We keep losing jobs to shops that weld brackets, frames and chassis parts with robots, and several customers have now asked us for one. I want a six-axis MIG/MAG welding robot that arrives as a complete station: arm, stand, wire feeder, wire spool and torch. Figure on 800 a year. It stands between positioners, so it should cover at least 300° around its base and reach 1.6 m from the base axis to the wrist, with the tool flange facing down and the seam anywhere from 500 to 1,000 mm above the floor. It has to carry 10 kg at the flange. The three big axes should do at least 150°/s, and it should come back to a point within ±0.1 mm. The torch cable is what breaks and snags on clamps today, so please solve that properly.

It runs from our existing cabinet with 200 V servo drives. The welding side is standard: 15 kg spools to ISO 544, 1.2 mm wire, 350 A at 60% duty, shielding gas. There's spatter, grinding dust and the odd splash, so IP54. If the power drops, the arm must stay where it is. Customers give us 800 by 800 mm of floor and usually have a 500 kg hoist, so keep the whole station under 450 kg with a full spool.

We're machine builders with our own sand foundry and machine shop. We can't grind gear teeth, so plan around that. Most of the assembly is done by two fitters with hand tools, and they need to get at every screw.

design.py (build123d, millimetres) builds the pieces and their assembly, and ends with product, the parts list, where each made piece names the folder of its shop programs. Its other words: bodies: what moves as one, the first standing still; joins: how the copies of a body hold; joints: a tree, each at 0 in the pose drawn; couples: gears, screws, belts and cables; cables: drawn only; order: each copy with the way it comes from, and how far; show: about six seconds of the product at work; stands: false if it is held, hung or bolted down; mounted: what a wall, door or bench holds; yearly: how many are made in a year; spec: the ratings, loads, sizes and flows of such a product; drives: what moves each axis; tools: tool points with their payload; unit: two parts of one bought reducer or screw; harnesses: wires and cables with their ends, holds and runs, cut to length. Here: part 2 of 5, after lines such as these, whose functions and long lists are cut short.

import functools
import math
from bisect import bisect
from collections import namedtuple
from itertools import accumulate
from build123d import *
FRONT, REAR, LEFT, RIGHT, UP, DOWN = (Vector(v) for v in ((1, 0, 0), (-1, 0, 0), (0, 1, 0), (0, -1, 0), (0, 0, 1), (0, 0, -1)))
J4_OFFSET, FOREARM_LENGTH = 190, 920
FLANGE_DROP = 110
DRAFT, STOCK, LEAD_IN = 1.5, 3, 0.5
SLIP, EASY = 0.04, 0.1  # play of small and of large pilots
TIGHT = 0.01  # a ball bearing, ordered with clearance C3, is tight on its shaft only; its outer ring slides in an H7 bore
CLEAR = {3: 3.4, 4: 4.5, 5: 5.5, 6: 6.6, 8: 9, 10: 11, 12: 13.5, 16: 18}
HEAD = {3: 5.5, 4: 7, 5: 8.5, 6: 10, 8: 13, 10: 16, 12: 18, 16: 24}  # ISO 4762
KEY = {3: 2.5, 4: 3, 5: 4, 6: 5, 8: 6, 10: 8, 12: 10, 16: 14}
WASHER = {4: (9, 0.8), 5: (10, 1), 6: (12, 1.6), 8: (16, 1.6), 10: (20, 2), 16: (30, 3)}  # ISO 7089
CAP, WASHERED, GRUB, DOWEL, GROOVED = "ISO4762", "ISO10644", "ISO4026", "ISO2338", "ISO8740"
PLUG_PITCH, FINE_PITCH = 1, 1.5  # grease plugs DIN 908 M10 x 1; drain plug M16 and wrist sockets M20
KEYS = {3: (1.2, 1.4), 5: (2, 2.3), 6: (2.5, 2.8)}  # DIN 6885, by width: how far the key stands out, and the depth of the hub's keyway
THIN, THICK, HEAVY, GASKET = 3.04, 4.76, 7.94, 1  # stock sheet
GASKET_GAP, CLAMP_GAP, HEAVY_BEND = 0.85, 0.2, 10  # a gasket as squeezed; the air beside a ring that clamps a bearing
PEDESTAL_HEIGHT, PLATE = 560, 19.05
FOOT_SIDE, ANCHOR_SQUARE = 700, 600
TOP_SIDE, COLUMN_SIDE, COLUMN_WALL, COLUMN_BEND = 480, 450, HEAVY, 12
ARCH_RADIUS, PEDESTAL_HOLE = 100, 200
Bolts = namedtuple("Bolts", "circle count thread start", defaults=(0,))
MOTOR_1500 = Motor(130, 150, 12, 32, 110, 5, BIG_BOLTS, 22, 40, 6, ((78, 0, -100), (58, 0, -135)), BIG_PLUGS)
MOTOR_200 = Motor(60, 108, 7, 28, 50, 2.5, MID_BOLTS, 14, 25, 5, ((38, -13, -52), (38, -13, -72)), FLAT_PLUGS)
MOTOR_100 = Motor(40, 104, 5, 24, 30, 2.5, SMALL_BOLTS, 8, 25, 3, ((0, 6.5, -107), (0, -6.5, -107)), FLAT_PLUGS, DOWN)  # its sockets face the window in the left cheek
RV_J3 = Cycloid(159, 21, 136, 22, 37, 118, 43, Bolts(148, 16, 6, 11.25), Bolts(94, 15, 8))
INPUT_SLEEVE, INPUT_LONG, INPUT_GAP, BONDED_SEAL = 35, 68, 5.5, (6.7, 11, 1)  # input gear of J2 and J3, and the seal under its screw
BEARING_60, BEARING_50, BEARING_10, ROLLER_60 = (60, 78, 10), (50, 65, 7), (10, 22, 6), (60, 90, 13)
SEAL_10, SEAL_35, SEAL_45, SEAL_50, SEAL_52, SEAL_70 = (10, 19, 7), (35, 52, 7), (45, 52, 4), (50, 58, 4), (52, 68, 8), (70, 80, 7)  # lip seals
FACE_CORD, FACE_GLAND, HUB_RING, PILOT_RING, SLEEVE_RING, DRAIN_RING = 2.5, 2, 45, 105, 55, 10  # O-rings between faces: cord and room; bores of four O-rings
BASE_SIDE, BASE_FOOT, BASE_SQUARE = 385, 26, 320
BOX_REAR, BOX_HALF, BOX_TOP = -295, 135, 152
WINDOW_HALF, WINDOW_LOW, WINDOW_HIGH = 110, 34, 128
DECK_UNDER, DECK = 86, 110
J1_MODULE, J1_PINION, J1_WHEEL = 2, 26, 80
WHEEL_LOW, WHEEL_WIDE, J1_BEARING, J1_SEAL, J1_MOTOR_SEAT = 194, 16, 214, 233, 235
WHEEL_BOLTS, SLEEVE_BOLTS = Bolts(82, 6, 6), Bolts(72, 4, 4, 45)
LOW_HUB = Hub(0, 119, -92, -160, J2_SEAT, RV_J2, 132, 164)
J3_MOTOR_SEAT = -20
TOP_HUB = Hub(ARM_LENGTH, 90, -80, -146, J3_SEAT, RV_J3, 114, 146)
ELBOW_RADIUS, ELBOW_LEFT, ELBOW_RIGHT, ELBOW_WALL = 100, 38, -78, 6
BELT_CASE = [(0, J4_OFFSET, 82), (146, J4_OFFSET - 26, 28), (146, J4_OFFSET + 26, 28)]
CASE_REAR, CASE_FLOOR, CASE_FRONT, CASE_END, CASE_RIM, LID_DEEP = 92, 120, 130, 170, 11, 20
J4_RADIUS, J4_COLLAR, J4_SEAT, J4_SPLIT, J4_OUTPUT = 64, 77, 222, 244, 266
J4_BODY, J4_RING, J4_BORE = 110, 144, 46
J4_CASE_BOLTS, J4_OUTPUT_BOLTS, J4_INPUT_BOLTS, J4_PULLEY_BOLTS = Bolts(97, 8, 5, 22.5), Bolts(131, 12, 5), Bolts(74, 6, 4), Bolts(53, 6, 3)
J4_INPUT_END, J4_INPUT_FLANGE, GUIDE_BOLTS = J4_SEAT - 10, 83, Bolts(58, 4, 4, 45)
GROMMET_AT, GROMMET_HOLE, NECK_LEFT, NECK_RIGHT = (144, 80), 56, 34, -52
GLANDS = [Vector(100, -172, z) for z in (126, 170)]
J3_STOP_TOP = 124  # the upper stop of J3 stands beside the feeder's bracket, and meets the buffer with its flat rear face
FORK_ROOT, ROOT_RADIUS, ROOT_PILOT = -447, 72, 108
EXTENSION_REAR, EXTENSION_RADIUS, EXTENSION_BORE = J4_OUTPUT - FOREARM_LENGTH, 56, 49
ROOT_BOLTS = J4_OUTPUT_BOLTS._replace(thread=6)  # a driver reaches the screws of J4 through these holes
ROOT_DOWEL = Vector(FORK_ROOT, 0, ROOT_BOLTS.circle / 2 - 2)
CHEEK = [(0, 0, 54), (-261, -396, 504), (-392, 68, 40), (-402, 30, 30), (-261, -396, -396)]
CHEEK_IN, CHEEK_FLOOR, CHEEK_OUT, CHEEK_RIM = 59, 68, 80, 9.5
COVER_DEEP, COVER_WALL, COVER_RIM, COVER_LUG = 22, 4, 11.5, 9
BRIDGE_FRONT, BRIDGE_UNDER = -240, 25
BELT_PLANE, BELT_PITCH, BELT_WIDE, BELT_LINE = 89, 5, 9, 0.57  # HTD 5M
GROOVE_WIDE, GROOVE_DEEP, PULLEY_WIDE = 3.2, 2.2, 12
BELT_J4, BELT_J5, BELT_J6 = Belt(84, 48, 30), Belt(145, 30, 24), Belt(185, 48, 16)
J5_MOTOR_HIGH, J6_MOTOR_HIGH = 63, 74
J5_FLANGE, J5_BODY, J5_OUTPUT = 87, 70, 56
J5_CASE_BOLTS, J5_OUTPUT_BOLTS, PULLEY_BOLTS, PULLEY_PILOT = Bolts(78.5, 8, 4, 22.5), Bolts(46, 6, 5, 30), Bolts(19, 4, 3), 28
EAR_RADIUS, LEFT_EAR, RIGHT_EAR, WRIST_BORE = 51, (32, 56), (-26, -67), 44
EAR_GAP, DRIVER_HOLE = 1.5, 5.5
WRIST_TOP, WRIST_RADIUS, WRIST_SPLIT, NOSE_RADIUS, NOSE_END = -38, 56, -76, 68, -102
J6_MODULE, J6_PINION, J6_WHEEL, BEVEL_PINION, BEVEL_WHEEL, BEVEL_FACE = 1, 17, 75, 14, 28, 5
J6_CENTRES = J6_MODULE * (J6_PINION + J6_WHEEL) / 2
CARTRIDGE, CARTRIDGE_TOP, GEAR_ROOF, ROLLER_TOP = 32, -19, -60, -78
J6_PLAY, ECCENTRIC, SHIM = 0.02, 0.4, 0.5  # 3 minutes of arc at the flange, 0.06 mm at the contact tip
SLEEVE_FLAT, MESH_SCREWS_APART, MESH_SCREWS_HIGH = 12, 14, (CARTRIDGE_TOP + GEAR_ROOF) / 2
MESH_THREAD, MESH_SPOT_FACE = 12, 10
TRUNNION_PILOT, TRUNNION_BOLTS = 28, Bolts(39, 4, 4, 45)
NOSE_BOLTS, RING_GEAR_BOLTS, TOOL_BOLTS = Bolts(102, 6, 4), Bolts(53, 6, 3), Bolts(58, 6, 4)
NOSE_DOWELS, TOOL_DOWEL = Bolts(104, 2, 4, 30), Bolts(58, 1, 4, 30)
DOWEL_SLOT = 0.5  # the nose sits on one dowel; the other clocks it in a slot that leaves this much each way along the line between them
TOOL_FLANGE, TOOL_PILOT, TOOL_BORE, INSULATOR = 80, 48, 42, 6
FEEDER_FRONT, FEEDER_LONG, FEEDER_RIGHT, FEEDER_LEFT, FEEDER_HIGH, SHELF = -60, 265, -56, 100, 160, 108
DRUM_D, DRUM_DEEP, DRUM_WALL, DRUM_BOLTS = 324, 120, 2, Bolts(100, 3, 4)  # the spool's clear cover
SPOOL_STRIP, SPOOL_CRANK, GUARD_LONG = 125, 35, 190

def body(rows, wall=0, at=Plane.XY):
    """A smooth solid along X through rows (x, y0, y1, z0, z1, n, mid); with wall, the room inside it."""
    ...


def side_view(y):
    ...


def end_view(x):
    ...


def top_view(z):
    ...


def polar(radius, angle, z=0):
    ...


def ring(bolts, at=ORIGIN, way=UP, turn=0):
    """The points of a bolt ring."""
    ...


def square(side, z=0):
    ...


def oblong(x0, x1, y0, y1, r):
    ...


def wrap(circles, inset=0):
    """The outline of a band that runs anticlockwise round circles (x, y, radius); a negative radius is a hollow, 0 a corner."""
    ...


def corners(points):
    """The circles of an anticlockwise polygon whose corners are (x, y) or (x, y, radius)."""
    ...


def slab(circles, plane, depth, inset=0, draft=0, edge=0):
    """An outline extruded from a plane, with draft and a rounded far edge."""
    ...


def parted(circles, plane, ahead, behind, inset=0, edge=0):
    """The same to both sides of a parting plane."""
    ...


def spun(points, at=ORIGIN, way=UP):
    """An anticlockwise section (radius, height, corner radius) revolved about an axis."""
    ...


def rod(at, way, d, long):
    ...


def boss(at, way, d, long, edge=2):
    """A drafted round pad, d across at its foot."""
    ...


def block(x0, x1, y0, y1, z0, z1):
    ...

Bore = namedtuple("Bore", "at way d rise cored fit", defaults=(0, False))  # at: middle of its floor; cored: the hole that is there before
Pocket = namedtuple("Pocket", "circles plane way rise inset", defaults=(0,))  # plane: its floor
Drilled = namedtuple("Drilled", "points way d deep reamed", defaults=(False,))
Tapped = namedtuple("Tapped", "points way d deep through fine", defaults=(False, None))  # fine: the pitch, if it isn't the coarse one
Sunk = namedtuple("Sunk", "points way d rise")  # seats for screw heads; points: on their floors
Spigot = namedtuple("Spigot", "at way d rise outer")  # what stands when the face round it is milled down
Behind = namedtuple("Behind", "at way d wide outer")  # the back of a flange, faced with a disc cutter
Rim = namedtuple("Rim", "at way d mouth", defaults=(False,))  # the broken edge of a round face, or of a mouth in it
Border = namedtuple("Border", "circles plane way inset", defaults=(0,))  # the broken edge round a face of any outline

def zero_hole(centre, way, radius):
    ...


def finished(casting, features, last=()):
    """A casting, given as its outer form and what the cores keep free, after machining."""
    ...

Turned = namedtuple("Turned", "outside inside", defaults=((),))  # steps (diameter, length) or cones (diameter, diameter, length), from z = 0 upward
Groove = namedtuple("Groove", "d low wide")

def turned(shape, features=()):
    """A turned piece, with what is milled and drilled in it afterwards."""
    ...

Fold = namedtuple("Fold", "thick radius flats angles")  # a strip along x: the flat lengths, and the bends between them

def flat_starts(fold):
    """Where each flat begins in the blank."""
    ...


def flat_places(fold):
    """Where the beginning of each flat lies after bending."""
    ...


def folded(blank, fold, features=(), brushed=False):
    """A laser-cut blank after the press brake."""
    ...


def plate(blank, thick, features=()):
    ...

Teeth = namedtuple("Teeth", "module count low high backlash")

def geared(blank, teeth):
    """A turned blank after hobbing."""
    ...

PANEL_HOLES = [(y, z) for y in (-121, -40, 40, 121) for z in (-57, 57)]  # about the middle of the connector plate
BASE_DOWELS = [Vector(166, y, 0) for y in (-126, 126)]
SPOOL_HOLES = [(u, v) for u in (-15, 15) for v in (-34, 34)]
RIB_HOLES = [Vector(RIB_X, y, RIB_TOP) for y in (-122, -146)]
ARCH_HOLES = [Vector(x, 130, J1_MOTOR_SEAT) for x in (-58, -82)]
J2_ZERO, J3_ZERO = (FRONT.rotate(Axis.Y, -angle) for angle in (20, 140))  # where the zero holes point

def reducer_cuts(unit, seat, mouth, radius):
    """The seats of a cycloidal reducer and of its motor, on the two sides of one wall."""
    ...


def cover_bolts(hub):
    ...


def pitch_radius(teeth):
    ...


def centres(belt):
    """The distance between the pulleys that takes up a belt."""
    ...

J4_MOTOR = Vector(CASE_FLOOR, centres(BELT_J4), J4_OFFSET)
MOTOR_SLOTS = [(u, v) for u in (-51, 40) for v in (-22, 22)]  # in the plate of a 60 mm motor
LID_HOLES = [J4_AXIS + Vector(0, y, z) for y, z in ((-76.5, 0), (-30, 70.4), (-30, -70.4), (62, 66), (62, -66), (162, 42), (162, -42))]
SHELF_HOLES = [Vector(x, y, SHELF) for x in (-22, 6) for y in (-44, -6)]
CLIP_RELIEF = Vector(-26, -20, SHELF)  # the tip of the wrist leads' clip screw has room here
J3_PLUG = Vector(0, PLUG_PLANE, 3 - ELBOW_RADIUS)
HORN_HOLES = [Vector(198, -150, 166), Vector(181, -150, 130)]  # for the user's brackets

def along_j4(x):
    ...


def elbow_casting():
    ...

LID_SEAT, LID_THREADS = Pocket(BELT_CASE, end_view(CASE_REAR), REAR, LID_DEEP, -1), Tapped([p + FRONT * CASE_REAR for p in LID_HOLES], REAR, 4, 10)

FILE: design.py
ELBOW_CUTS = [
    *reducer_cuts(RV_J3, LEFT * J3_MOTOR_SEAT, J3_MOTOR_SEAT - ELBOW_RIGHT, ELBOW_RADIUS - 2),
    Bore((GROMMET_AT[0], 16, GROMMET_AT[1]), LEFT, GROMMET_HOLE, NECK_LEFT - 13, 46),
    Bore(along_j4(J4_SPLIT), FRONT, 2 * J4_COLLAR + 4, STOCK, 100),
    Bore(along_j4(J4_SEAT + 14), FRONT, J4_RING + 2, J4_SPLIT - J4_SEAT - 14, 100),
    Bore(along_j4(J4_SEAT), FRONT, J4_BODY, 14, 74, True),
    Bore(along_j4(J4_SEAT - 22), FRONT, J4_INPUT_FLANGE + 2, 22, 74),
    Tapped(ring(J4_CASE_BOLTS, along_j4(J4_SEAT), FRONT), FRONT, 5, 12),
    LID_SEAT, LID_THREADS,
    Bore(along_j4(CASE_FLOOR + 1), REAR, 88, STOCK, 62),
    Bore(along_j4(CASE_FLOOR + 1.5 + BEARING_60[2]), REAR, BEARING_60[1], BEARING_60[2] + 0.5, 62, True),  # the reducer alone places the drive tube lengthwise
    Bore(along_j4(CASE_FRONT + 8), REAR, 72, 8, 62),
    Sunk(GLANDS, REAR, 43, 6), Tapped(GLANDS, REAR, 32, 20, True),
    Pocket(oblong(J4_MOTOR.Y - 62, J4_MOTOR.Y + 50, J4_OFFSET - 35, J4_OFFSET + 35, 9), end_view(CASE_FLOOR), REAR, 6),
    Pocket(oblong(J4_MOTOR.Y - 33, J4_MOTOR.Y + 33, J4_OFFSET - 31, J4_OFFSET + 31, 5), end_view(CASE_FRONT + 4), REAR, CASE_FRONT - CASE_FLOOR + 8),  # the motor's plate covers this window all round
    Tapped([J4_MOTOR + Vector(0, u, v) for u, v in MOTOR_SLOTS], REAR, 4, 7.5),
    Pocket(oblong(-46, 28, FEEDER_RIGHT - 1, 18, 9), top_view(SHELF), UP, J3_STOP_TOP - SHELF + 1), Tapped(SHELF_HOLES, UP, 6, 14), Drilled([CLIP_RELIEF], UP, CLEAR[6], 1),
    Sunk([J3_PLUG], DOWN, 18, 4), Tapped([J3_PLUG], DOWN, 10, 12, fine=PLUG_PITCH), Drilled([J3_PLUG], DOWN, 6, 32),
    Sunk(HORN_HOLES, FRONT, 13, 12), Tapped(HORN_HOLES, FRONT, 6, 8),
    Rim(LEFT * ELBOW_RIGHT, RIGHT, 2 * ELBOW_RADIUS - 5), Rim(along_j4(J4_SPLIT), FRONT, 2 * J4_COLLAR),
]
ELBOW_ZEROS = [zero_hole(LEFT * (ELBOW_RIGHT + 10), J3_ZERO, ELBOW_RADIUS - 2), zero_hole(along_j4(J4_SEAT + 8), UP, J4_COLLAR)]


def make_elbow_housing():
    return finished(elbow_casting(), ELBOW_CUTS + ELBOW_ZEROS)


LID_FACE = CASE_REAR - GASKET_GAP
GUIDE_SEAT = LID_FACE - LID_DEEP - 2


@functools.cache
def lid_casting():
    with BuildPart() as outside:
        add(slab(BELT_CASE, end_view(LID_FACE + 2), -LID_DEEP - 2, draft=3, edge=12))
        add(boss(along_j4(LID_FACE - 10), REAR, 76, LID_DEEP - 6))
    with BuildPart() as hollow:
        add(slab(BELT_CASE, end_view(LID_FACE + 3), 2 - LID_DEEP, CASE_RIM + 1, 3, 6))
        add(boss(along_j4(GUIDE_SEAT), FRONT, 76, 13), mode=Mode.SUBTRACT)
    return outside.part, hollow.part


LID_CUTS = [
    Pocket(BELT_CASE, end_view(LID_FACE), FRONT, 2, -26),
    Drilled([p + FRONT * LID_FACE for p in LID_HOLES], FRONT, CLEAR[4], COVER_LUG),
    Bore(along_j4(GUIDE_SEAT), REAR, 80, 2), Bore(along_j4(GUIDE_SEAT + 14), REAR, WRIST_BORE, 14, 0, True),
    Sunk([p + FRONT * (LID_FACE - COVER_LUG) for p in LID_HOLES], REAR, 11, LID_DEEP - COVER_LUG),
    Tapped(ring(GUIDE_BOLTS, along_j4(GUIDE_SEAT), FRONT), REAR, 4, 8),
    Border(BELT_CASE, end_view(LID_FACE), FRONT), Rim(along_j4(GUIDE_SEAT), REAR, 75),
]


def make_elbow_lid():
    return finished(lid_casting(), LID_CUTS)


# ======== Forearm ========
def between_ribs(points):
    return [p for k, p in enumerate(points) if k % 3]


SKIRT = J4_SPLIT + 1.5 - FOREARM_LENGTH
EXTENSION_FLANGE, EXTENSION_WALL, RIB_HALF = 12, EXTENSION_RADIUS - EXTENSION_BORE, 12


@functools.cache
def extension_casting():
    rear, front = EXTENSION_REAR + EXTENSION_FLANGE + 1, FORK_ROOT - EXTENSION_FLANGE - 1
    ribs = oblong(rear + 4, front - 4, -67, 67, 34)
    with BuildPart() as outside:
        add(spun([(0, SKIRT - STOCK), (J4_COLLAR + 1, SKIRT - STOCK), (J4_COLLAR + 1, rear, 4), (EXTENSION_RADIUS, rear + 2, 4), (EXTENSION_RADIUS, front - 2, 3),
                  (ROOT_RADIUS, front, 3), (ROOT_RADIUS, FORK_ROOT + 4 + STOCK), (0, FORK_ROOT + 4 + STOCK)], way=FRONT))
        add(parted(oblong(rear + 24, front - 30, -30, 30, 26), side_view(0), 73, 73, edge=12))  # the bulge on each side
        add(parted(ribs, side_view(0), RIB_HALF, RIB_HALF, edge=7))  # ribs above and below
    with BuildPart() as hollow:
        add(spun([(0, SKIRT - 50), (J4_RING / 2 - STOCK, SKIRT - 50), (J4_RING / 2 - STOCK, EXTENSION_REAR - STOCK, 3), (EXTENSION_BORE, EXTENSION_REAR - STOCK), (EXTENSION_BORE, FORK_ROOT + 50), (0, FORK_ROOT + 50)], way=FRONT))
        add(parted(oblong(rear + 24, front - 30, -30, 30, 26), side_view(0), 66, 66, EXTENSION_WALL, 8))
        add(parted(ribs, side_view(0), RIB_HALF - EXTENSION_WALL, RIB_HALF - EXTENSION_WALL, EXTENSION_WALL, 3))  # the ribs are cored out to an even wall
    return outside.part, hollow.part


EXTENSION_CUTS = [
    Bore(FRONT * SKIRT, REAR, 2 * J4_COLLAR + 6, STOCK, 130),
    Bore(FRONT * EXTENSION_REAR, REAR, J4_RING, EXTENSION_REAR - SKIRT, 92, True),
    Drilled(between_ribs(ring(J4_OUTPUT_BOLTS, FRONT * EXTENSION_REAR, FRONT)), REAR, CLEAR[5], EXTENSION_FLANGE),
    Behind(FRONT * (EXTENSION_REAR + EXTENSION_FLANGE), REAR, 2 * EXTENSION_RADIUS + 8, 6, 2 * J4_COLLAR + 6),
    Bore(FRONT * (FORK_ROOT + 4), FRONT, 2 * ROOT_RADIUS + 6, STOCK, 92),
    Spigot(FRONT * FORK_ROOT, FRONT, ROOT_PILOT - EASY, 4, 2 * ROOT_RADIUS + 6),
    Behind(FRONT * (FORK_ROOT - EXTENSION_FLANGE), FRONT, 2 * EXTENSION_RADIUS + 5, 6, 2 * ROOT_RADIUS + 6),
    Drilled(between_ribs(ring(ROOT_BOLTS, FRONT * FORK_ROOT, FRONT)), FRONT, CLEAR[6], EXTENSION_FLANGE), Drilled([ROOT_DOWEL], FRONT, 6, 8, True),
    Rim(FRONT * SKIRT, REAR, 2 * J4_COLLAR + 2), Rim(FRONT * FORK_ROOT, FRONT, 2 * ROOT_RADIUS),
]
EXTENSION_ZEROS = [zero_hole(FRONT * (EXTENSION_REAR + 4), UP, J4_COLLAR + 1)]


def make_forearm_extension():
    return finished(extension_casting(), EXTENSION_CUTS + EXTENSION_ZEROS)


def motor_centre(belt, high):
    return -math.sqrt(centres(belt) ** 2 - high ** 2)


J5_MOTOR = Vector(motor_centre(BELT_J5, J5_MOTOR_HIGH), CHEEK_FLOOR, J5_MOTOR_HIGH)
J6_MOTOR = Vector(motor_centre(BELT_J6, J6_MOTOR_HIGH), -CHEEK_FLOOR, J6_MOTOR_HIGH)
J6_SLOTS = [(u, v) for u in (-32, 32) for v in (-30, 4)]
COVER_HOLES = [(49.2, 0), (-40, 61.7), (-140, 88.5), (-255, 103.2), (-365, 103.2), (-427.2, 48), (-340, 4.8), (-225, 3.2), (-130, -16.1), (-45, -38.9)]
ROOT_ROWS = [(FORK_ROOT + 6, -69, 69, -69, 69, 2, 0), (-405, -84, 67, -72, 72, 2.3, 0), (-355, -90, 56, -74, 74, 3, 0), (-290, -84, 34, -75, 75, 4, 0), (-220, -74, 19, -75, 75, 5, 0), (-140, -60, 12, -75, 75, 5, 0)]
LYING = Plane((0, 0, 0), x_dir=FRONT, z_dir=LEFT)  # its y points down
LEAD_HOLE, LEAD_BORE = Vector(FORK_ROOT + 13, 0, 41), 20
J5_SEAL = EAR_GAP - RIGHT_EAR[1]
J5_STEP = J5_SEAL + SEAL_50[2]


@functools.cache
def fork_casting():
    with BuildPart() as outside:
        add(parted(CHEEK, side_view(0), CHEEK_OUT + 2, CHEEK_OUT + 2, -2))
        add(body(ROOT_ROWS, at=LYING))
        add(spun([(0, -STOCK), (ROOT_RADIUS, -STOCK), (ROOT_RADIUS, 14, 3), (60, 20), (0, 20)], FRONT * FORK_ROOT, FRONT))
    with BuildPart() as hollow:
        add(slab(corners([(-420, -36, 32), (-300, -CHEEK_IN, 300), (120, -CHEEK_IN), (120, CHEEK_IN), (-300, CHEEK_IN, 300), (-420, 36, 32)]), top_view(-150), 320))  # the torch cable lies open here
        add(slab(oblong(-500, BRIDGE_FRONT, BRIDGE_UNDER, 200, 14), side_view(100), 200), mode=Mode.SUBTRACT)
        add(slab([(0, 0, 80), (60, 0, 110)], side_view(-50), J5_SEAL - 50, edge=3))  # room for the wrist's right ear
        add(spun([(0, -WRIST_SPLIT - 3), (NOSE_RADIUS + 2, -WRIST_SPLIT - 3, 9), (NOSE_RADIUS + 2, 130), (0, 130)], way=UP.rotate(Axis.Y, -18)))  # and for its nose, bent back
        add(rod(FRONT * (FORK_ROOT - 50), FRONT, WRIST_BORE + 2, 130))
        add(spun([(0, -50), (EXTENSION_BORE, -50), (EXTENSION_BORE, 11, 4), (0, 11)], FRONT * FORK_ROOT, FRONT))
        add(slab(corners([(-424, 30.5, 3), (BRIDGE_FRONT - 7, 30.5, 8), (BRIDGE_FRONT - 7, 101, 6), (-424, 101, 34)]), side_view(CHEEK_IN - 1), 2 * CHEEK_IN - 2))  # room of the wrist motors
        add(slab(CHEEK, side_view(CHEEK_FLOOR + 2), -50, CHEEK_RIM + 2))
        add(slab(CHEEK, side_view(-CHEEK_FLOOR - 2), 50, CHEEK_RIM + 2) - block(-90, 100, -200, 0, -100, 100))
        for x0, x1, y in ((J5_MOTOR.X - 43, J5_MOTOR.X + 34, 75), (-412, -350, 75), (J6_MOTOR.X - 24, J6_MOTOR.X + 24, -50), (-330, -262, -50)):
            add(slab(oblong(x0, x1, 31.5, 96 if x0 > -405 else 88, 5), side_view(y), 25))  # windows for motors and plugs
    return outside.part, hollow.part


FORK_CUTS = [
    Pocket(CHEEK, side_view(CHEEK_OUT), LEFT, 2, -26),
    Pocket(CHEEK, side_view(CHEEK_FLOOR), LEFT, CHEEK_OUT - CHEEK_FLOOR, CHEEK_RIM),
    Bore(LEFT * (CHEEK_IN - 2), LEFT, J5_BODY, CHEEK_FLOOR - CHEEK_IN + 2, 0, True),
    Tapped(ring(J5_CASE_BOLTS, LEFT * CHEEK_FLOOR, LEFT), LEFT, 4, CHEEK_FLOOR - CHEEK_IN, True),
    Tapped([J5_MOTOR + Vector(u, 0, v) for u, v in MOTOR_SLOTS], LEFT, 4, 7.5),
    Tapped([(x, CHEEK_OUT, z) for x, z in COVER_HOLES], LEFT, 4, 9),
    Pocket(CHEEK, side_view(-CHEEK_OUT), RIGHT, 2, -26),
    Pocket([(-330, 89, 19), *CHEEK[2:4], (-330, 19, 19)], side_view(-CHEEK_FLOOR), RIGHT, CHEEK_OUT - CHEEK_FLOOR, CHEEK_RIM),
    Bore(RIGHT * J5_STEP, RIGHT, BEARING_50[1], CHEEK_OUT - J5_STEP, 0, True), Bore(RIGHT * (J5_SEAL - 2), RIGHT, SEAL_50[1], SEAL_50[2] + 2, 0, True),  # the reducer alone places the wrist sideways
    Tapped([J6_MOTOR + Vector(u, 0, v) for u, v in J6_SLOTS], RIGHT, 4, 7.5),
    Tapped([(x, -CHEEK_OUT, z) for x, z in COVER_HOLES], RIGHT, 4, 9),
    Bore(FRONT * FORK_ROOT, REAR, 2 * ROOT_RADIUS + 6, STOCK, 92),
    Bore(FRONT * (FORK_ROOT + 5), REAR, ROOT_PILOT, 5, 92, True),
    Tapped(between_ribs(ring(ROOT_BOLTS, FRONT * FORK_ROOT, FRONT)), REAR, 6, 13), Drilled([ROOT_DOWEL], REAR, 6, 9, True),
    Sunk([LEAD_HOLE], REAR, LEAD_BORE + 5, 8), Drilled([LEAD_HOLE], REAR, LEAD_BORE, 10),
]
FORK_ZEROS = [zero_hole(LEFT * (CHEEK_IN + 8), FRONT, CHEEK[0][2] + 0.5)]


def make_fork():
    return finished(fork_casting(), FORK_CUTS + FORK_ZEROS)


COVER_FACE = CHEEK_OUT + GASKET_GAP


@functools.cache
def cover_casting(hand):
    """hand: 1 left, -1 right."""
    return (slab(CHEEK, side_view(hand * (COVER_FACE - 2)), -hand * (COVER_DEEP + 2), draft=3, edge=13),
            slab(CHEEK, side_view(hand * (COVER_FACE - 3)), -hand * (COVER_DEEP + 3 - COVER_WALL), COVER_RIM, 2, 3))


def cover_cuts(hand):
    return [Pocket(CHEEK, side_view(hand * COVER_FACE), RIGHT * hand, 2, -26), Border(CHEEK, side_view(hand * COVER_FACE), RIGHT * hand),
            Drilled([(x, hand * COVER_FACE, z) for x, z in COVER_HOLES], RIGHT * hand, CLEAR[4], COVER_LUG),
            Sunk([(x, hand * (COVER_FACE + COVER_LUG), z) for x, z in COVER_HOLES], LEFT * hand, 9, COVER_DEEP - COVER_LUG)]


def make_left_cover():
    return finished(cover_casting(1), cover_cuts(1))


def make_right_cover():
    left = make_left_cover()
    with BuildPart() as cover:
        mirror(left, about=Plane.XZ)
    return cover.part


# ======== Wrist body ========
J6_SHAFT = RIGHT * J6_CENTRES
SLEEVE_AXIS = J6_SHAFT + FRONT * ECCENTRIC
MESH_SCREWS = [SLEEVE_AXIS + Vector(SLEEVE_FLAT, side * MESH_SCREWS_APART / 2, MESH_SCREWS_HIGH) for side in (-1, 1)]  # their tips
J5_FACE = LEFT_EAR[1] - 2


@functools.cache
def wrist_casting():
    low = WRIST_SPLIT - 2
    with BuildPart() as outside:
        add(spun([(0, RIGHT_EAR[1] - 2), (EAR_RADIUS, RIGHT_EAR[1] - 2, 5), (EAR_RADIUS, RIGHT_EAR[0], 5), (0, RIGHT_EAR[0])], way=LEFT))
        add(spun([(0, LEFT_EAR[0] - 1.5), (EAR_RADIUS, LEFT_EAR[0] - 1.5, 5), (EAR_RADIUS, LEFT_EAR[1] + 2, 5), (0, LEFT_EAR[1] + 2)], way=LEFT))
        add(spun([(0, low), (63, low), (63, WRIST_SPLIT), (WRIST_RADIUS, -66, 8), (WRIST_RADIUS, WRIST_TOP, 7), (0, WRIST_TOP)]))
        add(slab(oblong(-24, 24, RIGHT_EAR[1] + 0.5, -30, 16), top_view(low), 60))
    return outside.part, spun([(0, -90), (WRIST_BORE / 2, -90), (WRIST_BORE / 2, WRIST_TOP - 6, 10), (25, WRIST_TOP + 1), (0, WRIST_TOP + 1)])


WRIST_CUTS = [
    Bore(UP * WRIST_SPLIT, DOWN, 150, 2, 40),
    Bore(UP * GEAR_ROOF, DOWN, 82, GEAR_ROOF - WRIST_SPLIT, 40),
    Bore(UP * (GEAR_ROOF + SEAL_45[2]), DOWN, SEAL_45[1], SEAL_45[2], 40, True), Bore(UP * (GEAR_ROOF + SEAL_45[2] + 2), DOWN, 48, 2, 40),
    Bore(SLEEVE_AXIS + UP * (CARTRIDGE_TOP + SHIM), DOWN, CARTRIDGE, CARTRIDGE_TOP + SHIM - WRIST_SPLIT, 0, True),
    Bore(SLEEVE_AXIS + UP * 2, DOWN, 30.5, 2 - CARTRIDGE_TOP),
    Tapped(ring(NOSE_BOLTS, UP * WRIST_SPLIT), DOWN, 4, 11), Drilled(ring(NOSE_DOWELS, UP * WRIST_SPLIT), DOWN, 4, 7, True),
    Bore(LEFT * RIGHT_EAR[1], RIGHT, 2 * EAR_RADIUS + 4, 2),
    Bore(RIGHT * 50, RIGHT, TRUNNION_PILOT, -50 - RIGHT_EAR[1], 0, True),
    Tapped(ring(TRUNNION_BOLTS, LEFT * RIGHT_EAR[1], RIGHT), RIGHT, 4, 8.5),
    Drilled(ring(J5_OUTPUT_BOLTS, LEFT * RIGHT_EAR[1], LEFT), RIGHT, DRIVER_HOLE, RIGHT_EAR[0] - RIGHT_EAR[1]),  # a straight driver reaches the screws of J5 through these; the sleeve then shuts the lowest
    Bore(LEFT * LEFT_EAR[1], LEFT, 2 * EAR_RADIUS + 4, 2),
    Bore(LEFT * J5_FACE, LEFT, J5_OUTPUT, 2, 0, True),
    Drilled(ring(J5_OUTPUT_BOLTS, LEFT * J5_FACE, LEFT), LEFT, CLEAR[5], J5_FACE - LEFT_EAR[0]),
    Pocket(oblong(-62, 62, LEFT_EAR[0] - 26, LEFT_EAR[0], 10), top_view(-30), UP, 30 + EAR_RADIUS),  # seat of their washers
    Pocket([(p.Y, p.Z, MESH_SPOT_FACE / 2) for p in MESH_SCREWS], end_view(MESH_SCREWS[0].X + MESH_THREAD), FRONT, 22),  # the drill starts square on this spot face
    Tapped([p + FRONT * MESH_THREAD for p in MESH_SCREWS], FRONT, 5, MESH_THREAD, True),
]
WRIST_ZEROS = [zero_hole(LEFT * (LEFT_EAR[1] - 11), FRONT, EAR_RADIUS)]


def make_wrist_body():
    return finished(wrist_casting(), WRIST_CUTS + WRIST_ZEROS)


# ======== Sheet and plate ========
def holes(points, d):
    with Locations(*[tuple(p)[:2] for p in points]):
        Circle(d / 2, mode=Mode.SUBTRACT)


def outline(circles, inset=0, mode=Mode.ADD):
    add(Face(wrap(circles, inset)), mode=mode)


def at_height(points, z):
    return [Vector(*tuple(p)[:2], z) for p in points]


FOOT_OUTLINE, TOP_OUTLINE = ([(p.X, p.Y, r) for p in square(side - 2 * r)] for side, r in ((FOOT_SIDE, 25), (TOP_SIDE, 10)))
FOOT_PLATE_EDGES, TOP_PLATE_EDGES = [Border(FOOT_OUTLINE, top_view(PLATE), UP)], [Border(TOP_OUTLINE, top_view(PLATE), UP), Border(TOP_OUTLINE, top_view(0), DOWN)]
FOOT_PLATE_CUTS = [Drilled(square(ANCHOR_SQUARE, PLATE), UP, 22, PLATE)]


def foot_plate_blank():
    with BuildSketch() as blank:
        outline(FOOT_OUTLINE)
        Circle(PEDESTAL_HOLE / 2, mode=Mode.SUBTRACT)
    return blank.sketch


def make_foot_plate():
    return plate(foot_plate_blank(), PLATE, FOOT_PLATE_EDGES + FOOT_PLATE_CUTS)


PEDESTAL_CLIP = Vector(-180, 10 - TOP_SIDE / 2)  # holds the standing end of the welding package's loop
TOP_PLATE_CUTS = [Tapped(square(BASE_SQUARE, PLATE), UP, 16, PLATE, True), Drilled(at_height(BASE_DOWELS, PLATE), UP, 12, PLATE, True), Tapped([PEDESTAL_CLIP + UP * PLATE], UP, 6, PLATE, True)]


def top_plate_blank():
    with BuildSketch() as blank:
        outline(TOP_OUTLINE)
        Circle(PEDESTAL_HOLE / 2, mode=Mode.SUBTRACT)
    return blank.sketch


def make_top_plate():
    return plate(top_plate_blank(), PLATE, TOP_PLATE_EDGES + TOP_PLATE_CUTS)


COLUMN_HIGH, COLUMN_FLAT = PEDESTAL_HEIGHT - 2 * PLATE, COLUMN_SIDE - 2 * (COLUMN_BEND + COLUMN_WALL)
COLUMN_FOLD = Fold(COLUMN_WALL, COLUMN_BEND, (COLUMN_FLAT / 2, COLUMN_FLAT, COLUMN_FLAT / 2), (90, 90))


def blank_length(fold):
    return flat_starts(fold)[-1] + fold.flats[-1]


def column_half_blank():
    long = blank_length(COLUMN_FOLD)
    with BuildSketch() as blank:
        Rectangle(long, COLUMN_HIGH, align=Align.MIN)
        holes([(long / 2, 0)], 2 * ARCH_RADIUS)  # the floor duct runs through this arch
    return blank.sketch


def make_column_half():
    return folded(column_half_blank(), COLUMN_FOLD)


Housing = namedtuple("Housing", "at span")  # EN 175301-801: its middle on the plate, and the distance of its screws
POWER_SOCKET, SIGNAL_SOCKET = SOCKETS = Housing(Vector(-48, -22), 130), Housing(Vector(70, -22), 83)  # sizes 24 B and 10 B
BOARD_SIZE, BOARD_AT, BOARD_THICK, STANDOFF = (196, 40), 24, 1.6, 10
ENCODER_PLUGS, LINK_PLUG, CELL_AT, CELL_PEG = [(u, 9) for u in (-72, -46, -20, 20, 46, 72)], (54, -10), (-52, -8), Vector(23.2, -6)
BOARD_HOLES = [(u, v) for u in (-93, 0, 93) for v in (-15, 15)]
PANEL_SIZE, EARTH_AT, LOCK_WASHER = (2 * BOX_HALF - 12, 130), Vector(23, -27, THICK), (4.3, 8, 0.5)  # DIN 6798


def socket_holes(housing, z):
    return [Vector(u * housing.span / 2, v, z) for u in (-1, 1) for v in (-16, 16)]


PANEL_CUTS = [Tapped([EARTH_AT, *[housing.at + p for housing in SOCKETS for p in socket_holes(housing, THICK)]], UP, 4, THICK, True), Tapped([(u, BOARD_AT + v, THICK) for u, v in BOARD_HOLES], UP, 3, THICK, True)]


def connector_plate_blank():
    with BuildSketch() as blank:
        RectangleRounded(*PANEL_SIZE, 8)
        for housing in SOCKETS:
            with Locations(housing.at):
                RectangleRounded(housing.span - 17, 35, 2, mode=Mode.SUBTRACT)
        holes(PANEL_HOLES, CLEAR[5])
    return blank.sketch


def make_connector_plate():
    return plate(connector_plate_blank(), THICK, PANEL_CUTS)


def connector_gasket_blank():
    with BuildSketch() as blank:
        RectangleRounded(*PANEL_SIZE, 8)
        RectangleRounded(2 * WINDOW_HALF, WINDOW_HIGH - WINDOW_LOW, 10, mode=Mode.SUBTRACT)
        holes(PANEL_HOLES, CLEAR[5])
    return blank.sketch


def make_connector_gasket():
    return plate(connector_gasket_blank(), GASKET)


def lid_gasket_blank():
    with BuildSketch() as blank:
        outline(BELT_CASE)
        outline(BELT_CASE, CASE_RIM, Mode.SUBTRACT)
        holes([(p.Y, p.Z) for p in LID_HOLES], CLEAR[4])
    return blank.sketch


def make_lid_gasket():
    return plate(lid_gasket_blank(), GASKET)


def cover_gasket_blank():
    with BuildSketch() as blank:
        outline(CHEEK)
        outline(CHEEK, CHEEK_RIM, Mode.SUBTRACT)
        holes(COVER_HOLES, CLEAR[4])
    return blank.sketch


def make_cover_gasket():
    return plate(cover_gasket_blank(), GASKET)


def hub_cover_blank(hub):
    with BuildSketch() as blank:
        Circle(hub.cover / 2)
        holes(ring(cover_bolts(hub)), CLEAR[4])
    return blank.sketch


def make_shoulder_cover():
    return plate(hub_cover_blank(LOW_HUB), THIN)


def make_elbow_cover():
    return plate(hub_cover_blank(TOP_HUB), THIN)


def motor_plate_blank(motor, slots):
    """The slots let the motor slide to tighten its belt."""
    us, vs = zip(*slots)
    top = max(max(vs) + 12, motor.side / 2 + 2)
    low = min(min(vs) - 7, -top)
    with BuildSketch() as blank:
        outline(corners([(min(us) - 8, low, 8), (max(us) + 8, low, 8), (max(us) + 8, top, top - max(vs) - 1), (min(us) - 8, top, top - max(vs) - 1)]))
        Circle(motor.pilot / 2 + 0.15, mode=Mode.SUBTRACT)
        with Locations(*slots):
            SlotOverall(8.5, 4.8, mode=Mode.SUBTRACT)
    return blank.sketch


def motor_plate_cuts(motor):
    return [Tapped(ring(motor.bolts, UP * THICK), UP, motor.bolts.thread, THICK, True)]

def make_motor_plate():
    return plate(motor_plate_blank(MOTOR_200, MOTOR_SLOTS), THICK, motor_plate_cuts(MOTOR_200))


def make_j6_motor_plate():
    return plate(motor_plate_blank(MOTOR_100, J6_SLOTS), THICK, motor_plate_cuts(MOTOR_100))


ARCH_FOLD, ARCH_START = Fold(HEAVY, HEAVY_BEND, (58, 190), (90,)), -96
ARCH_CLIPS = [Vector(ARCH_FOLD.flats[0] + HEAVY_BEND + HEAVY, y, 196) for y in (26, -52)]  # at the very top, so that the trunk has its greatest length to twist in; the second keeps its branch off the lower arm
ARCH_CUTS = [Tapped(ARCH_CLIPS, FRONT, 6, HEAVY, True)]


def harness_bracket_blank():
    up, top, tip = flat_starts(ARCH_FOLD)[1], blank_length(ARCH_FOLD), ARCH_CLIPS[1].Y - 7.5
    with BuildSketch() as blank:
        outline(corners([(0, 108, 5), (top - 50, 108, 30), (top - 50, 40, 30), (up + 10, 40, 5), (up + 10, 12, 5), (top - 24, 12, 5), (top - 24, tip, 5), (top, tip, 5), (top, 152, 5), (0, 152, 5)]))
        holes([(p.X - ARCH_START, p.Y) for p in ARCH_HOLES], CLEAR[6])
        holes([(top - 28, 126)], 24)
    return blank.sketch


def make_harness_bracket():
    return folded(harness_bracket_blank(), ARCH_FOLD, ARCH_CUTS)


BAR_FOLD, BAR_START = Fold(HEAVY, HEAVY_BEND, (188, 48), (-90,)), -110
BAR_CLIPS = [Vector(80, 0, HEAVY), Vector(BAR_FOLD.flats[0] + HEAVY_BEND + HEAVY, 0, -36)]
BAR_CUTS = [Tapped(BAR_CLIPS[:1], UP, 6, HEAVY, True), Tapped(BAR_CLIPS[1:], FRONT, 6, HEAVY, True)]


def cable_bar_blank():
    with BuildSketch() as blank:
        outline(oblong(0, blank_length(BAR_FOLD), -20, 20, 6))
        holes([(BAR_START - p.Y, 0) for p in RIB_HOLES], CLEAR[6])
    return blank.sketch


def make_cable_bar():
    return folded(cable_bar_blank(), BAR_FOLD, BAR_CUTS)


SPOOL_FOLD, SPOOL_START = Fold(HEAVY, HEAVY_BEND, (101, 96, 244, 146), (SPOOL_CRANK, -SPOOL_CRANK, 90)), -32
SPOOL_AXLE, SPOOL_BOLTS, CONDUIT_AT = 50, Bolts(56, 4, 6, 45), (80, -78)
CONDUIT_BUSH, BUSH_COLLAR = 20, 2  # two bushes keep the live wire's conduit off the earthed bracket
SPOOL_SEAT = flat_places(SPOOL_FOLD)[2] * Pos(SPOOL_AXLE, 0, HEAVY)
SPOOL_CUTS = [Tapped(ring(DRUM_BOLTS, SPOOL_SEAT.position), UP, 4, HEAVY, True)]


def spool_bracket_blank():
    starts, half, end = flat_starts(SPOOL_FOLD), SPOOL_STRIP / 2, blank_length(SPOOL_FOLD)
    with BuildSketch() as blank:
        outline(corners([(8, -half, 6), (starts[3] + 22, -half, 10), (starts[3] + 56, -108, 14), (end, -108, 20), (end, 20, 20), (starts[3] + 60, half, 30), (0, half, 6), (0, -half + 16, 6)]))
        holes([(u - SPOOL_START, v) for u, v in SPOOL_HOLES], CLEAR[8])
        holes(ring(SPOOL_BOLTS, (starts[2] + SPOOL_AXLE, 0, 0)), CLEAR[6])
        holes([(starts[3] + CONDUIT_AT[0], CONDUIT_AT[1])], CONDUIT_BUSH + 0.4)
    return blank.sketch


def make_spool_bracket():
    return folded(spool_bracket_blank(), SPOOL_FOLD, SPOOL_CUTS, brushed=True)


# The feeder's bracket: its x runs to the left, its y to the rear.
SHELF_FOLD = Fold(HEAVY, 14, (117, 64), (-90,))
FEEDER_FEET = [Vector(FEEDER_FRONT - u, y, SHELF) for u in (50, 236) for y in (-36, 30)]
SHELF_CLIP = Vector(SHELF_FOLD.flats[0] + SHELF_FOLD.radius + HEAVY, 224, -36)
LEAD_CLIP = Vector(CLIP_RELIEF.Y - FEEDER_RIGHT, -CLIP_RELIEF.X, HEAVY)
PLUG_FOLD, PLUG_START, PLUG_FEET = Fold(THICK, 6, (26, 38), (90,)), Vector(76, 0, HEAVY), [Vector(10, v) for v in (-30, 16)]  # the wrist's harness is unplugged at this bracket
WRIST_SOCKETS = [Vector(PLUG_FOLD.flats[0] + PLUG_FOLD.radius + THICK, v, 30) for v in (-26, 8)]
PLUG_CUTS = [Tapped(WRIST_SOCKETS, FRONT, 20, THICK, True, FINE_PITCH)]
SHELF_CUTS = [Tapped([SHELF_CLIP], FRONT, 6, HEAVY, True), Tapped([LEAD_CLIP, *[PLUG_START + p for p in PLUG_FEET]], UP, 6, HEAVY, True)]


def feeder_bracket_blank():
    down, end, rear = flat_starts(SHELF_FOLD)[1], blank_length(SHELF_FOLD), FEEDER_LONG - FEEDER_FRONT - 10
    with BuildSketch() as blank:
        outline(corners([(0, -42, 6), (down + 22, -42, 6), (down + 22, 78, 20), (end, 108, 12), (end, 198, 20), (down + 22, rear, 6), (0, rear, 6)]))
        holes([(p.Y - FEEDER_RIGHT, -p.X) for p in SHELF_HOLES + FEEDER_FEET], CLEAR[6])
        holes([(down + 34, 150)], 32)
    return blank.sketch


def make_feeder_bracket():
    return folded(feeder_bracket_blank(), SHELF_FOLD, SHELF_CUTS, brushed=True)


def plug_bracket_blank():
    with BuildSketch() as blank:
        outline(oblong(0, blank_length(PLUG_FOLD), -44, 26, 6))
        holes(PLUG_FEET, CLEAR[6])
    return blank.sketch


def make_plug_bracket():
    return folded(plug_bracket_blank(), PLUG_FOLD, PLUG_CUTS)


# ======== Turned pieces, all but the wrist's nose ========
def height(shape):
    return sum(step[-1] for step in shape.outside)


SLEEVE = Turned([(82, 5), (BEARING_60[0], 12), (SEAL_52[0], J1_MOTOR_SEAT - 10 - DECK), (SEAL_52[0] - 0.6, 50, 3)], [(54, 46, 7), (46, J1_MOTOR_SEAT + 3 - DECK)])
SLEEVE_GROOVE = Groove(SLEEVE_RING, 9, 4)
SLEEVE_CUTS = [Drilled(ring(SLEEVE_BOLTS), DOWN, CLEAR[4], 5)]


def make_j1_sleeve():
    blank, room = turned(SLEEVE, SLEEVE_CUTS), make_ring(SLEEVE_GROOVE.d, BEARING_60[1], SLEEVE_GROOVE.wide)
    with BuildPart() as sleeve:
        add(blank)
        add(Pos(0, 0, SLEEVE_GROOVE.low) * room, mode=Mode.SUBTRACT)
    return sleeve.part


WHEEL = Turned([(J1_MODULE * (J1_WHEEL + 2), WHEEL_WIDE), (66, J1_BEARING - WHEEL_LOW - WHEEL_WIDE)], [(BEARING_60[0] + SLIP, J1_BEARING - WHEEL_LOW)])
WHEEL_TEETH, WHEEL_SEAT = Teeth(J1_MODULE, J1_WHEEL, 0, WHEEL_WIDE, 0.06), 9
WHEEL_CUTS = [Sunk(ring(WHEEL_BOLTS, UP * WHEEL_SEAT), UP, 11, WHEEL_WIDE - WHEEL_SEAT), Drilled(ring(WHEEL_BOLTS, UP * WHEEL_WIDE), UP, CLEAR[6], WHEEL_WIDE)]


def make_j1_wheel():
    return geared(turned(WHEEL, WHEEL_CUTS), WHEEL_TEETH)


PINION_LONG = J1_MOTOR_SEAT - INPUT_GAP - WHEEL_LOW
PINION = Turned([(J1_MODULE * (J1_PINION + 2), WHEEL_WIDE + 2), (38, PINION_LONG - WHEEL_WIDE - 2)], [(MOTOR_1500.shaft, PINION_LONG)])
PINION_TEETH = Teeth(J1_MODULE, J1_PINION, 0, WHEEL_WIDE + 2, 0.06)


def keyway(m, low, high):
    add(block(0, m.shaft / 2 + KEYS[m.key][1], -m.key / 2, m.key / 2, low, high), mode=Mode.SUBTRACT)


def make_j1_pinion():
    gear = geared(turned(PINION), PINION_TEETH)
    with BuildPart() as pinion:
        add(gear)
        keyway(MOTOR_1500, 0, PINION_LONG)
    return pinion.part


J4_BELT = CASE_FLOOR - (BELT_PLANE - CHEEK_FLOOR)
TUBE_REAR, TUBE_SHOULDER = J4_BELT - 1, CASE_FLOOR + 1 + BEARING_60[2]
DRIVE_TUBE = Turned([(BEARING_60[0] + TIGHT, TUBE_SHOULDER - TUBE_REAR), (66, 4), (66, 58, 16), (58, J4_INPUT_END - TUBE_SHOULDER - 26), (J4_INPUT_FLANGE, 6)], [(J4_BORE, J4_INPUT_END - TUBE_REAR - 4), (52, 4)])
DRIVE_TUBE_CUTS = [Tapped(ring(J4_PULLEY_BOLTS), DOWN, 3, 9), Drilled(ring(J4_INPUT_BOLTS, UP * height(DRIVE_TUBE)), UP, CLEAR[4], 6)]


def make_j4_drive_tube():
    return turned(DRIVE_TUBE, DRIVE_TUBE_CUTS)


GUIDE_LONG = J4_OUTPUT - GUIDE_SEAT
GUIDE = Turned([(70, 5), (WRIST_BORE - 0.2, GUIDE_LONG)], [(47, 39, 6), (39, GUIDE_LONG - 1)])
GUIDE_CUTS = [Drilled(ring(GUIDE_BOLTS), DOWN, CLEAR[4], 5)]


def make_guide_tube():
    return turned(GUIDE, GUIDE_CUTS)


def pulley_diameter(teeth):
    return 2 * (pitch_radius(teeth) - BELT_LINE)


def groove(teeth, low, wide):
    """Cuts the grooves for an HTD 5M belt."""
    with BuildSketch(Plane.XY.offset(low)) as grooves:
        with PolarLocations(pulley_diameter(teeth) / 2, teeth):
            SlotOverall(2 * GROOVE_DEEP, GROOVE_WIDE)
    extrude(grooves.sketch, amount=wide, mode=Mode.SUBTRACT)


def pulley(shape, features, teeth):
    blank = turned(shape, features)
    with BuildPart() as piece:
        add(blank)
        groove(teeth, height(shape) - PULLEY_WIDE, PULLEY_WIDE)
    return piece.part


J4_PULLEY = Turned([(66, CASE_FLOOR + 1 - J4_BELT - PULLEY_WIDE / 2), (pulley_diameter(BELT_J4.driven), PULLEY_WIDE)], [(BEARING_60[0] + TIGHT + SLIP, CASE_FLOOR + 1 - TUBE_REAR), (J4_BORE, 5)])
J4_PULLEY_CUTS = [Drilled(ring(J4_PULLEY_BOLTS, UP * height(J4_PULLEY)), UP, CLEAR[3], 5)]
J5_PULLEY_SEAT, J6_PULLEY_SEAT, J6_PULLEY_WEB = 3, 8, 3  # the pulley of J6 is a cup over the trunnion's outer bearing
J5_PULLEY = Turned([(pulley_diameter(BELT_J5.driven), PULLEY_WIDE)], [(PULLEY_PILOT, J5_PULLEY_SEAT), (10, 5), (PULLEY_PILOT, 4)])
J6_PULLEY = Turned([(pulley_diameter(BELT_J6.driven), PULLEY_WIDE)], [(31, J6_PULLEY_SEAT - 4), (PULLEY_PILOT, 4), (10, J6_PULLEY_WEB), (PULLEY_PILOT, 1)])
J5_PULLEY_CUTS = [Drilled(ring(PULLEY_BOLTS, UP * (J5_PULLEY_SEAT + 5)), UP, CLEAR[3], 5)]
J6_PULLEY_CUTS = [Drilled(ring(PULLEY_BOLTS, UP * (J6_PULLEY_SEAT + J6_PULLEY_WEB)), UP, CLEAR[3], J6_PULLEY_WEB)]


def make_j4_pulley():
    return pulley(J4_PULLEY, J4_PULLEY_CUTS, BELT_J4.driven)


def make_j5_pulley():
    return pulley(J5_PULLEY, J5_PULLEY_CUTS, BELT_J5.driven)


def make_j6_pulley():
    return pulley(J6_PULLEY, J6_PULLEY_CUTS, BELT_J6.driven)


TRUNNION = Turned([(TRUNNION_PILOT - SLIP / 2, 3), (BEARING_50[0] + TIGHT, 13), (54, 2), (28, 4)], [(BEARING_10[1], 8), (SEAL_10[1], 8), (BEARING_10[1], BEARING_10[2])])
TRUNNION_SEAT, TRUNNION_COLLAR = 10, 18
TRUNNION_CUTS = [Sunk(ring(TRUNNION_BOLTS, UP * TRUNNION_SEAT), UP, 7.5, TRUNNION_COLLAR - TRUNNION_SEAT), Drilled(ring(TRUNNION_BOLTS, UP * TRUNNION_SEAT), UP, CLEAR[4], 7)]


def make_trunnion():
    return turned(TRUNNION, TRUNNION_CUTS)


CROSS_SHAFT, CROSS_PIN = Turned([(6, 9.5), (BEARING_10[0] + TIGHT, 19.5), (13, 1), (PULLEY_PILOT - SLIP, 4)]), 5.5  # each bevel gear is drilled for its pin once it is shimmed
CROSS_SHAFT_CUTS = [Tapped(ring(PULLEY_BOLTS, UP * height(CROSS_SHAFT)), UP, 3, 4, True), Drilled([(3, 0, CROSS_PIN)], FRONT, 2, 6, True)]


def make_j6_cross_shaft():
    return turned(CROSS_SHAFT, CROSS_SHAFT_CUTS)


PINION_SHAFT, PINION_SHAFT_LOW, WHEEL_PIN = Turned([(J6_MODULE * (J6_PINION + 2), 13), (13, 2), (BEARING_10[0] + TIGHT, 53)]), WRIST_SPLIT + 1, -13.5
PINION_SHAFT_TEETH = Teeth(J6_MODULE, J6_PINION, 0, 13, J6_PLAY / 2)
PINION_SHAFT_CUTS = [Drilled([(BEARING_10[0] / 2, 0, WHEEL_PIN - PINION_SHAFT_LOW)], FRONT, 3, BEARING_10[0], True)]


def make_j6_pinion_shaft():
    return geared(turned(PINION_SHAFT, PINION_SHAFT_CUTS), PINION_SHAFT_TEETH)


SLEEVE_LONG = CARTRIDGE_TOP - GEAR_ROOF
BEARING_SLEEVE = Turned([(CARTRIDGE - SLIP / 2, SLEEVE_LONG)])
BEARING_SLEEVE_CUTS = [
    Pocket(oblong(-22, 22, SLEEVE_LONG / 2 - 5, SLEEVE_LONG / 2 + 5, 4), end_view(SLEEVE_FLAT), FRONT, 5),
    Drilled([(-ECCENTRIC, 0, SLEEVE_LONG)], UP, 18, SLEEVE_LONG),
    Bore((-ECCENTRIC, 0, SLEEVE_LONG - BEARING_10[2]), UP, BEARING_10[1], BEARING_10[2], 0, True), Bore((-ECCENTRIC, 0, BEARING_10[2]), DOWN, BEARING_10[1], BEARING_10[2], 0, True),
]


def make_bearing_sleeve():
    return turned(BEARING_SLEEVE, BEARING_SLEEVE_CUTS)


RING_GEAR_TEETH, RING_GEAR_SEAT = Teeth(J6_MODULE, J6_WHEEL, 4, 15, J6_PLAY / 2), 12
RING_GEAR = Turned([(69, 4), (J6_MODULE * (J6_WHEEL + 2), 11), (66, 2)], [(ROLLER_60[0] + SLIP / 2, 2 + CLAMP_GAP), (SEAL_45[0] + 1, RING_GEAR_SEAT - 2 - CLAMP_GAP), (60, 5)])
RING_GEAR_CUTS = [Drilled(ring(RING_GEAR_BOLTS, UP * RING_GEAR_SEAT), UP, CLEAR[3], 10)]


def make_j6_ring_gear():
    return geared(turned(RING_GEAR, RING_GEAR_CUTS), RING_GEAR_TEETH)


RETAINER = Turned([(114, ROLLER_TOP - ROLLER_60[2] - NOSE_END)], [SEAL_70[1:], (76, 3), (82, 1)])  # its whole height lies behind the bearing's outer ring
RETAINER_SEAT = 4.5
RETAINER_CUTS = [Sunk(ring(NOSE_BOLTS, UP * RETAINER_SEAT), DOWN, 7.5, RETAINER_SEAT), Drilled(ring(NOSE_BOLTS), DOWN, CLEAR[4], height(RETAINER))]
NOSE = Turned([(2 * NOSE_RADIUS, WRIST_SPLIT - NOSE_END - 1.5), (2 * NOSE_RADIUS, 133, 1.5)], [(114.1, height(RETAINER) + CLAMP_GAP), (ROLLER_60[1], ROLLER_60[2] - CLAMP_GAP), (82, 2)])
NOSE_SLOT = [polar(NOSE_DOWELS.circle / 2 + way * DOWEL_SLOT, NOSE_DOWELS.start + 180) for way in (-1, 1)]
NOSE_CUTS = [Drilled(ring(NOSE_BOLTS, UP * height(NOSE)), UP, CLEAR[4], 15), Drilled(ring(NOSE_DOWELS, UP * height(NOSE))[:1], UP, 4, 7, True),
             Pocket([(p.X, p.Y, (4 + SLIP / 2) / 2) for p in NOSE_SLOT], top_view(height(NOSE) - 7), UP, 7)]
NOSE_ZEROS = [zero_hole(UP * 14, polar(1, TOOL_DOWEL.start), NOSE_RADIUS)]  # the gauge of J6 sits on the tool flange and its dowel


def make_seal_retainer():
    return turned(RETAINER, RETAINER_CUTS)


def make_wrist_nose():
    return turned(NOSE, NOSE_CUTS + NOSE_ZEROS)


FLANGE = Turned([(TOOL_FLANGE, 7), (SEAL_70[0], 12), (ROLLER_60[0], 15), (SEAL_45[0], 21)], [(TOOL_PILOT, 3), (TOOL_BORE, 52)])  # its neck shuts the gear room off from the bore
FLANGE_CUTS = [Tapped(ring(TOOL_BOLTS), DOWN, 4, 9), Drilled(ring(TOOL_DOWEL), DOWN, 4, 7, True), Tapped(ring(RING_GEAR_BOLTS, UP * (FLANGE_DROP + WRIST_SPLIT)), UP, 3, 8)]


def make_tool_flange():
    return turned(FLANGE, FLANGE_CUTS)


CUP = Turned([(86, INSULATOR + 6)], [(WRIST_BORE, INSULATOR), (TOOL_FLANGE + 0.2, 6)])
CUP_CUTS = [Drilled(ring(TOOL_BOLTS) + ring(TOOL_DOWEL), DOWN, CLEAR[4], INSULATOR)]


def make_insulating_cup():
    return turned(CUP, CUP_CUTS)


def make_battery_board():
    with BuildPart() as board:
        with BuildSketch():
            Rectangle(*BOARD_SIZE)
            holes(BOARD_HOLES, 3.2)
            holes([Vector(CELL_AT) + CELL_PEG, Vector(CELL_AT) - CELL_PEG], 2.65)
        extrude(amount=BOARD_THICK)
    return board.part


# ======== Bought parts ========
def disc(d, low, high, mode=Mode.ADD):
    add(rod(UP * low, UP, d, high - low), mode=mode)


def bolt_holes(points, d, low, high):
    add([rod(p + UP * low, UP, d, high - low) for p in points], mode=Mode.SUBTRACT)


def hexagon(across, low, high, mode=Mode.ADD):
    with BuildSketch(Plane.XY.offset(low)) as flats:
        RegularPolygon(across / 2, 6, major_radius=False)
    extrude(flats.sketch, amount=high - low, mode=mode)


def revolved(points):
    with BuildPart() as piece:
        revolve(Plane.XZ * Face(wrap(corners(points))), axis=Axis.Z)
    return piece.part


@functools.cache
def make_ring(bore, outside, wide):
    return revolved([(bore / 2, 0), (outside / 2, 0), (outside / 2, wide), (bore / 2, wide)])


def ball_row(size, play=0):
    bore, outside, wide = size
    return Solid.make_torus((bore + outside) / 4, (outside - bore) / 8 + play, top_view(wide / 2))


def make_inner_ring(size):
    plain = make_ring(size[0], size[0] + (size[1] - size[0]) * 0.32, size[2])
    with BuildPart() as inner:
        add(plain)
        add(ball_row(size, SLIP), mode=Mode.SUBTRACT)
    return inner.part


def make_outer_ring(size):
    """Balls and seals are drawn in one with it."""
    plain = make_ring(size[0] + (size[1] - size[0]) * 0.32 + EASY, size[1], size[2])
    with BuildPart() as outer:
        add([plain, ball_row(size)])
    return outer.part


CROSSED_ROLLER_BEARING_D = 60  # bore
CROSSED_ROLLER_BEARING_OD = 90  # outer diameter
CROSSED_ROLLER_BEARING_B = 13  # width
CROSSED_ROLLER_BEARING_PITCH = 74.2  # rollers' circle
CROSSED_ROLLER_BEARING_ROLLER = 4.9  # roller diameter, about
CROSSED_ROLLER_BEARING_SEAM = 90  # diameter at which the split shows


def make_crossed_roller_bearing_outer_ring():
    p, h, c = CROSSED_ROLLER_BEARING_PITCH / 2, CROSSED_ROLLER_BEARING_ROLLER * 0.707, CROSSED_ROLLER_BEARING_B / 2
    with BuildPart() as ring:
        with BuildSketch(Plane.XZ):
            with BuildLine():  # the V is the rollers' track
                Polyline((p + 0.25, 0), (CROSSED_ROLLER_BEARING_OD / 2, 0), (CROSSED_ROLLER_BEARING_OD / 2, CROSSED_ROLLER_BEARING_B), (p + 0.25, CROSSED_ROLLER_BEARING_B), (p + 0.25, c + h), (p + 0.25 + h, c), (p + 0.25, c - h), close=True)
            make_face()
        revolve(axis=Axis.Z)
        chamfer(ring.edges().filter_by(GeomType.CIRCLE).group_by(SortBy.RADIUS)[-1], CROSSED_ROLLER_BEARING_B * 0.05)
        with BuildSketch(Plane.XZ):  # the seam, if this is the split ring
            with Locations((CROSSED_ROLLER_BEARING_SEAM / 2, c)):
                Rectangle(0.8, CROSSED_ROLLER_BEARING_B * 0.04)
        revolve(axis=Axis.Z, mode=Mode.SUBTRACT)
    return ring.part


def make_crossed_roller_bearing_inner_ring():
    p, h, c = CROSSED_ROLLER_BEARING_PITCH / 2, CROSSED_ROLLER_BEARING_ROLLER * 0.707, CROSSED_ROLLER_BEARING_B / 2
    with BuildPart() as ring:
        with BuildSketch(Plane.XZ):
            with BuildLine():  # the row of crossed rollers is drawn as one ridge on this ring
                Polyline((CROSSED_ROLLER_BEARING_D / 2, 0), (p - 0.25, 0), (p - 0.25, c - h), (p, c - h), (p + h, c), (p, c + h), (p - 0.25, c + h), (p - 0.25, CROSSED_ROLLER_BEARING_B), (CROSSED_ROLLER_BEARING_D / 2, CROSSED_ROLLER_BEARING_B), close=True)
            make_face()
        revolve(axis=Axis.Z)
        chamfer(ring.edges().filter_by(GeomType.CIRCLE).group_by(SortBy.RADIUS)[0], CROSSED_ROLLER_BEARING_B * 0.05)
        with BuildSketch(Plane.XZ):  # the seam, if this is the split ring
            with Locations((CROSSED_ROLLER_BEARING_SEAM / 2, c)):
                Rectangle(0.8, CROSSED_ROLLER_BEARING_B * 0.04)
        revolve(axis=Axis.Z, mode=Mode.SUBTRACT)
    return ring.part


def make_seal(size):
    r, big, wide = size[0] / 2, size[1] / 2, size[2]  # lip and rim are drawn as fitted, without their oversize
    lip, rim = r + (big - r) * 0.3, big - (big - r) * 0.2
    return revolved([(r + 1, 0), (big, 0), (big, wide), (rim, wide), (rim, 2), (lip, 2), (lip, wide - 1), (r, wide - 1), (r, wide - 3)])


def make_o_ring(bore, cord=3):
    with BuildPart() as seal:
        Torus((bore + cord) / 2, cord / 2)
    return seal.part


@functools.cache
def make_fastener(standard, d, long):
    with BuildPart() as piece:
        if standard in (DOWEL, GROOVED):
            disc(d, 0, long)
        elif standard == GRUB:
            disc(d, -long, 0)
            hexagon(d / 2, -2, 0, Mode.SUBTRACT)
        else:
            under = WASHER[d][1] if standard == WASHERED else 0
            disc(HEAD[d], under, under + d)
            chamfer(piece.edges().sort_by(Axis.Z)[-1], d / 10)
            disc(d, under - long, under)
            hexagon(KEY[d], under + d * 0.45, under + d, Mode.SUBTRACT)
            if under:
                disc(WASHER[d][0], 0, under)
    return piece.part


def make_anchor():
    with BuildPart() as anchor:
        disc(20, -PLATE, 48)
        disc(37, 0, 3)
        hexagon(30, 3, 19)
    return anchor.part


def make_standoff():
    with BuildPart() as standoff:
        hexagon(5.5, 0, STANDOFF)
        disc(3, -4, 0)
        disc(3, 3, STANDOFF, Mode.SUBTRACT)
    return standoff.part


def make_screw_plug(d, collar, long):
    with BuildPart() as plug:
        disc(collar, 0, 3)
        disc(d, -long, 0)
        hexagon(d / 2, 3 - d / 2, 3, Mode.SUBTRACT)
    return plug.part


def make_buffer():
    with BuildPart() as buffer:
        add(revolved([(0, -22), (8, -22), (8, 0), (15, 0), (15, 22, 3), (0, 22)]))
        hexagon(10, 14, 22, Mode.SUBTRACT)
    return buffer.part


def motor_section(side, relief):
    """A servo motor's square frame, with room for the screws at its corners."""
    half = side / 2
    quarter = [(half, half - relief, side / 40), (half - relief * 0.8, half - relief, side / 60), (half - relief, half - relief * 0.8, side / 60), (half - relief, half, side / 40)]
    return corners([(*tuple(Vector(x, y).rotate(Axis.Z, turn))[:2], r) for turn in (0, 90, 180, 270) for x, y, r in quarter])


def socket_row(m):
    return m.facing.cross(LEFT)
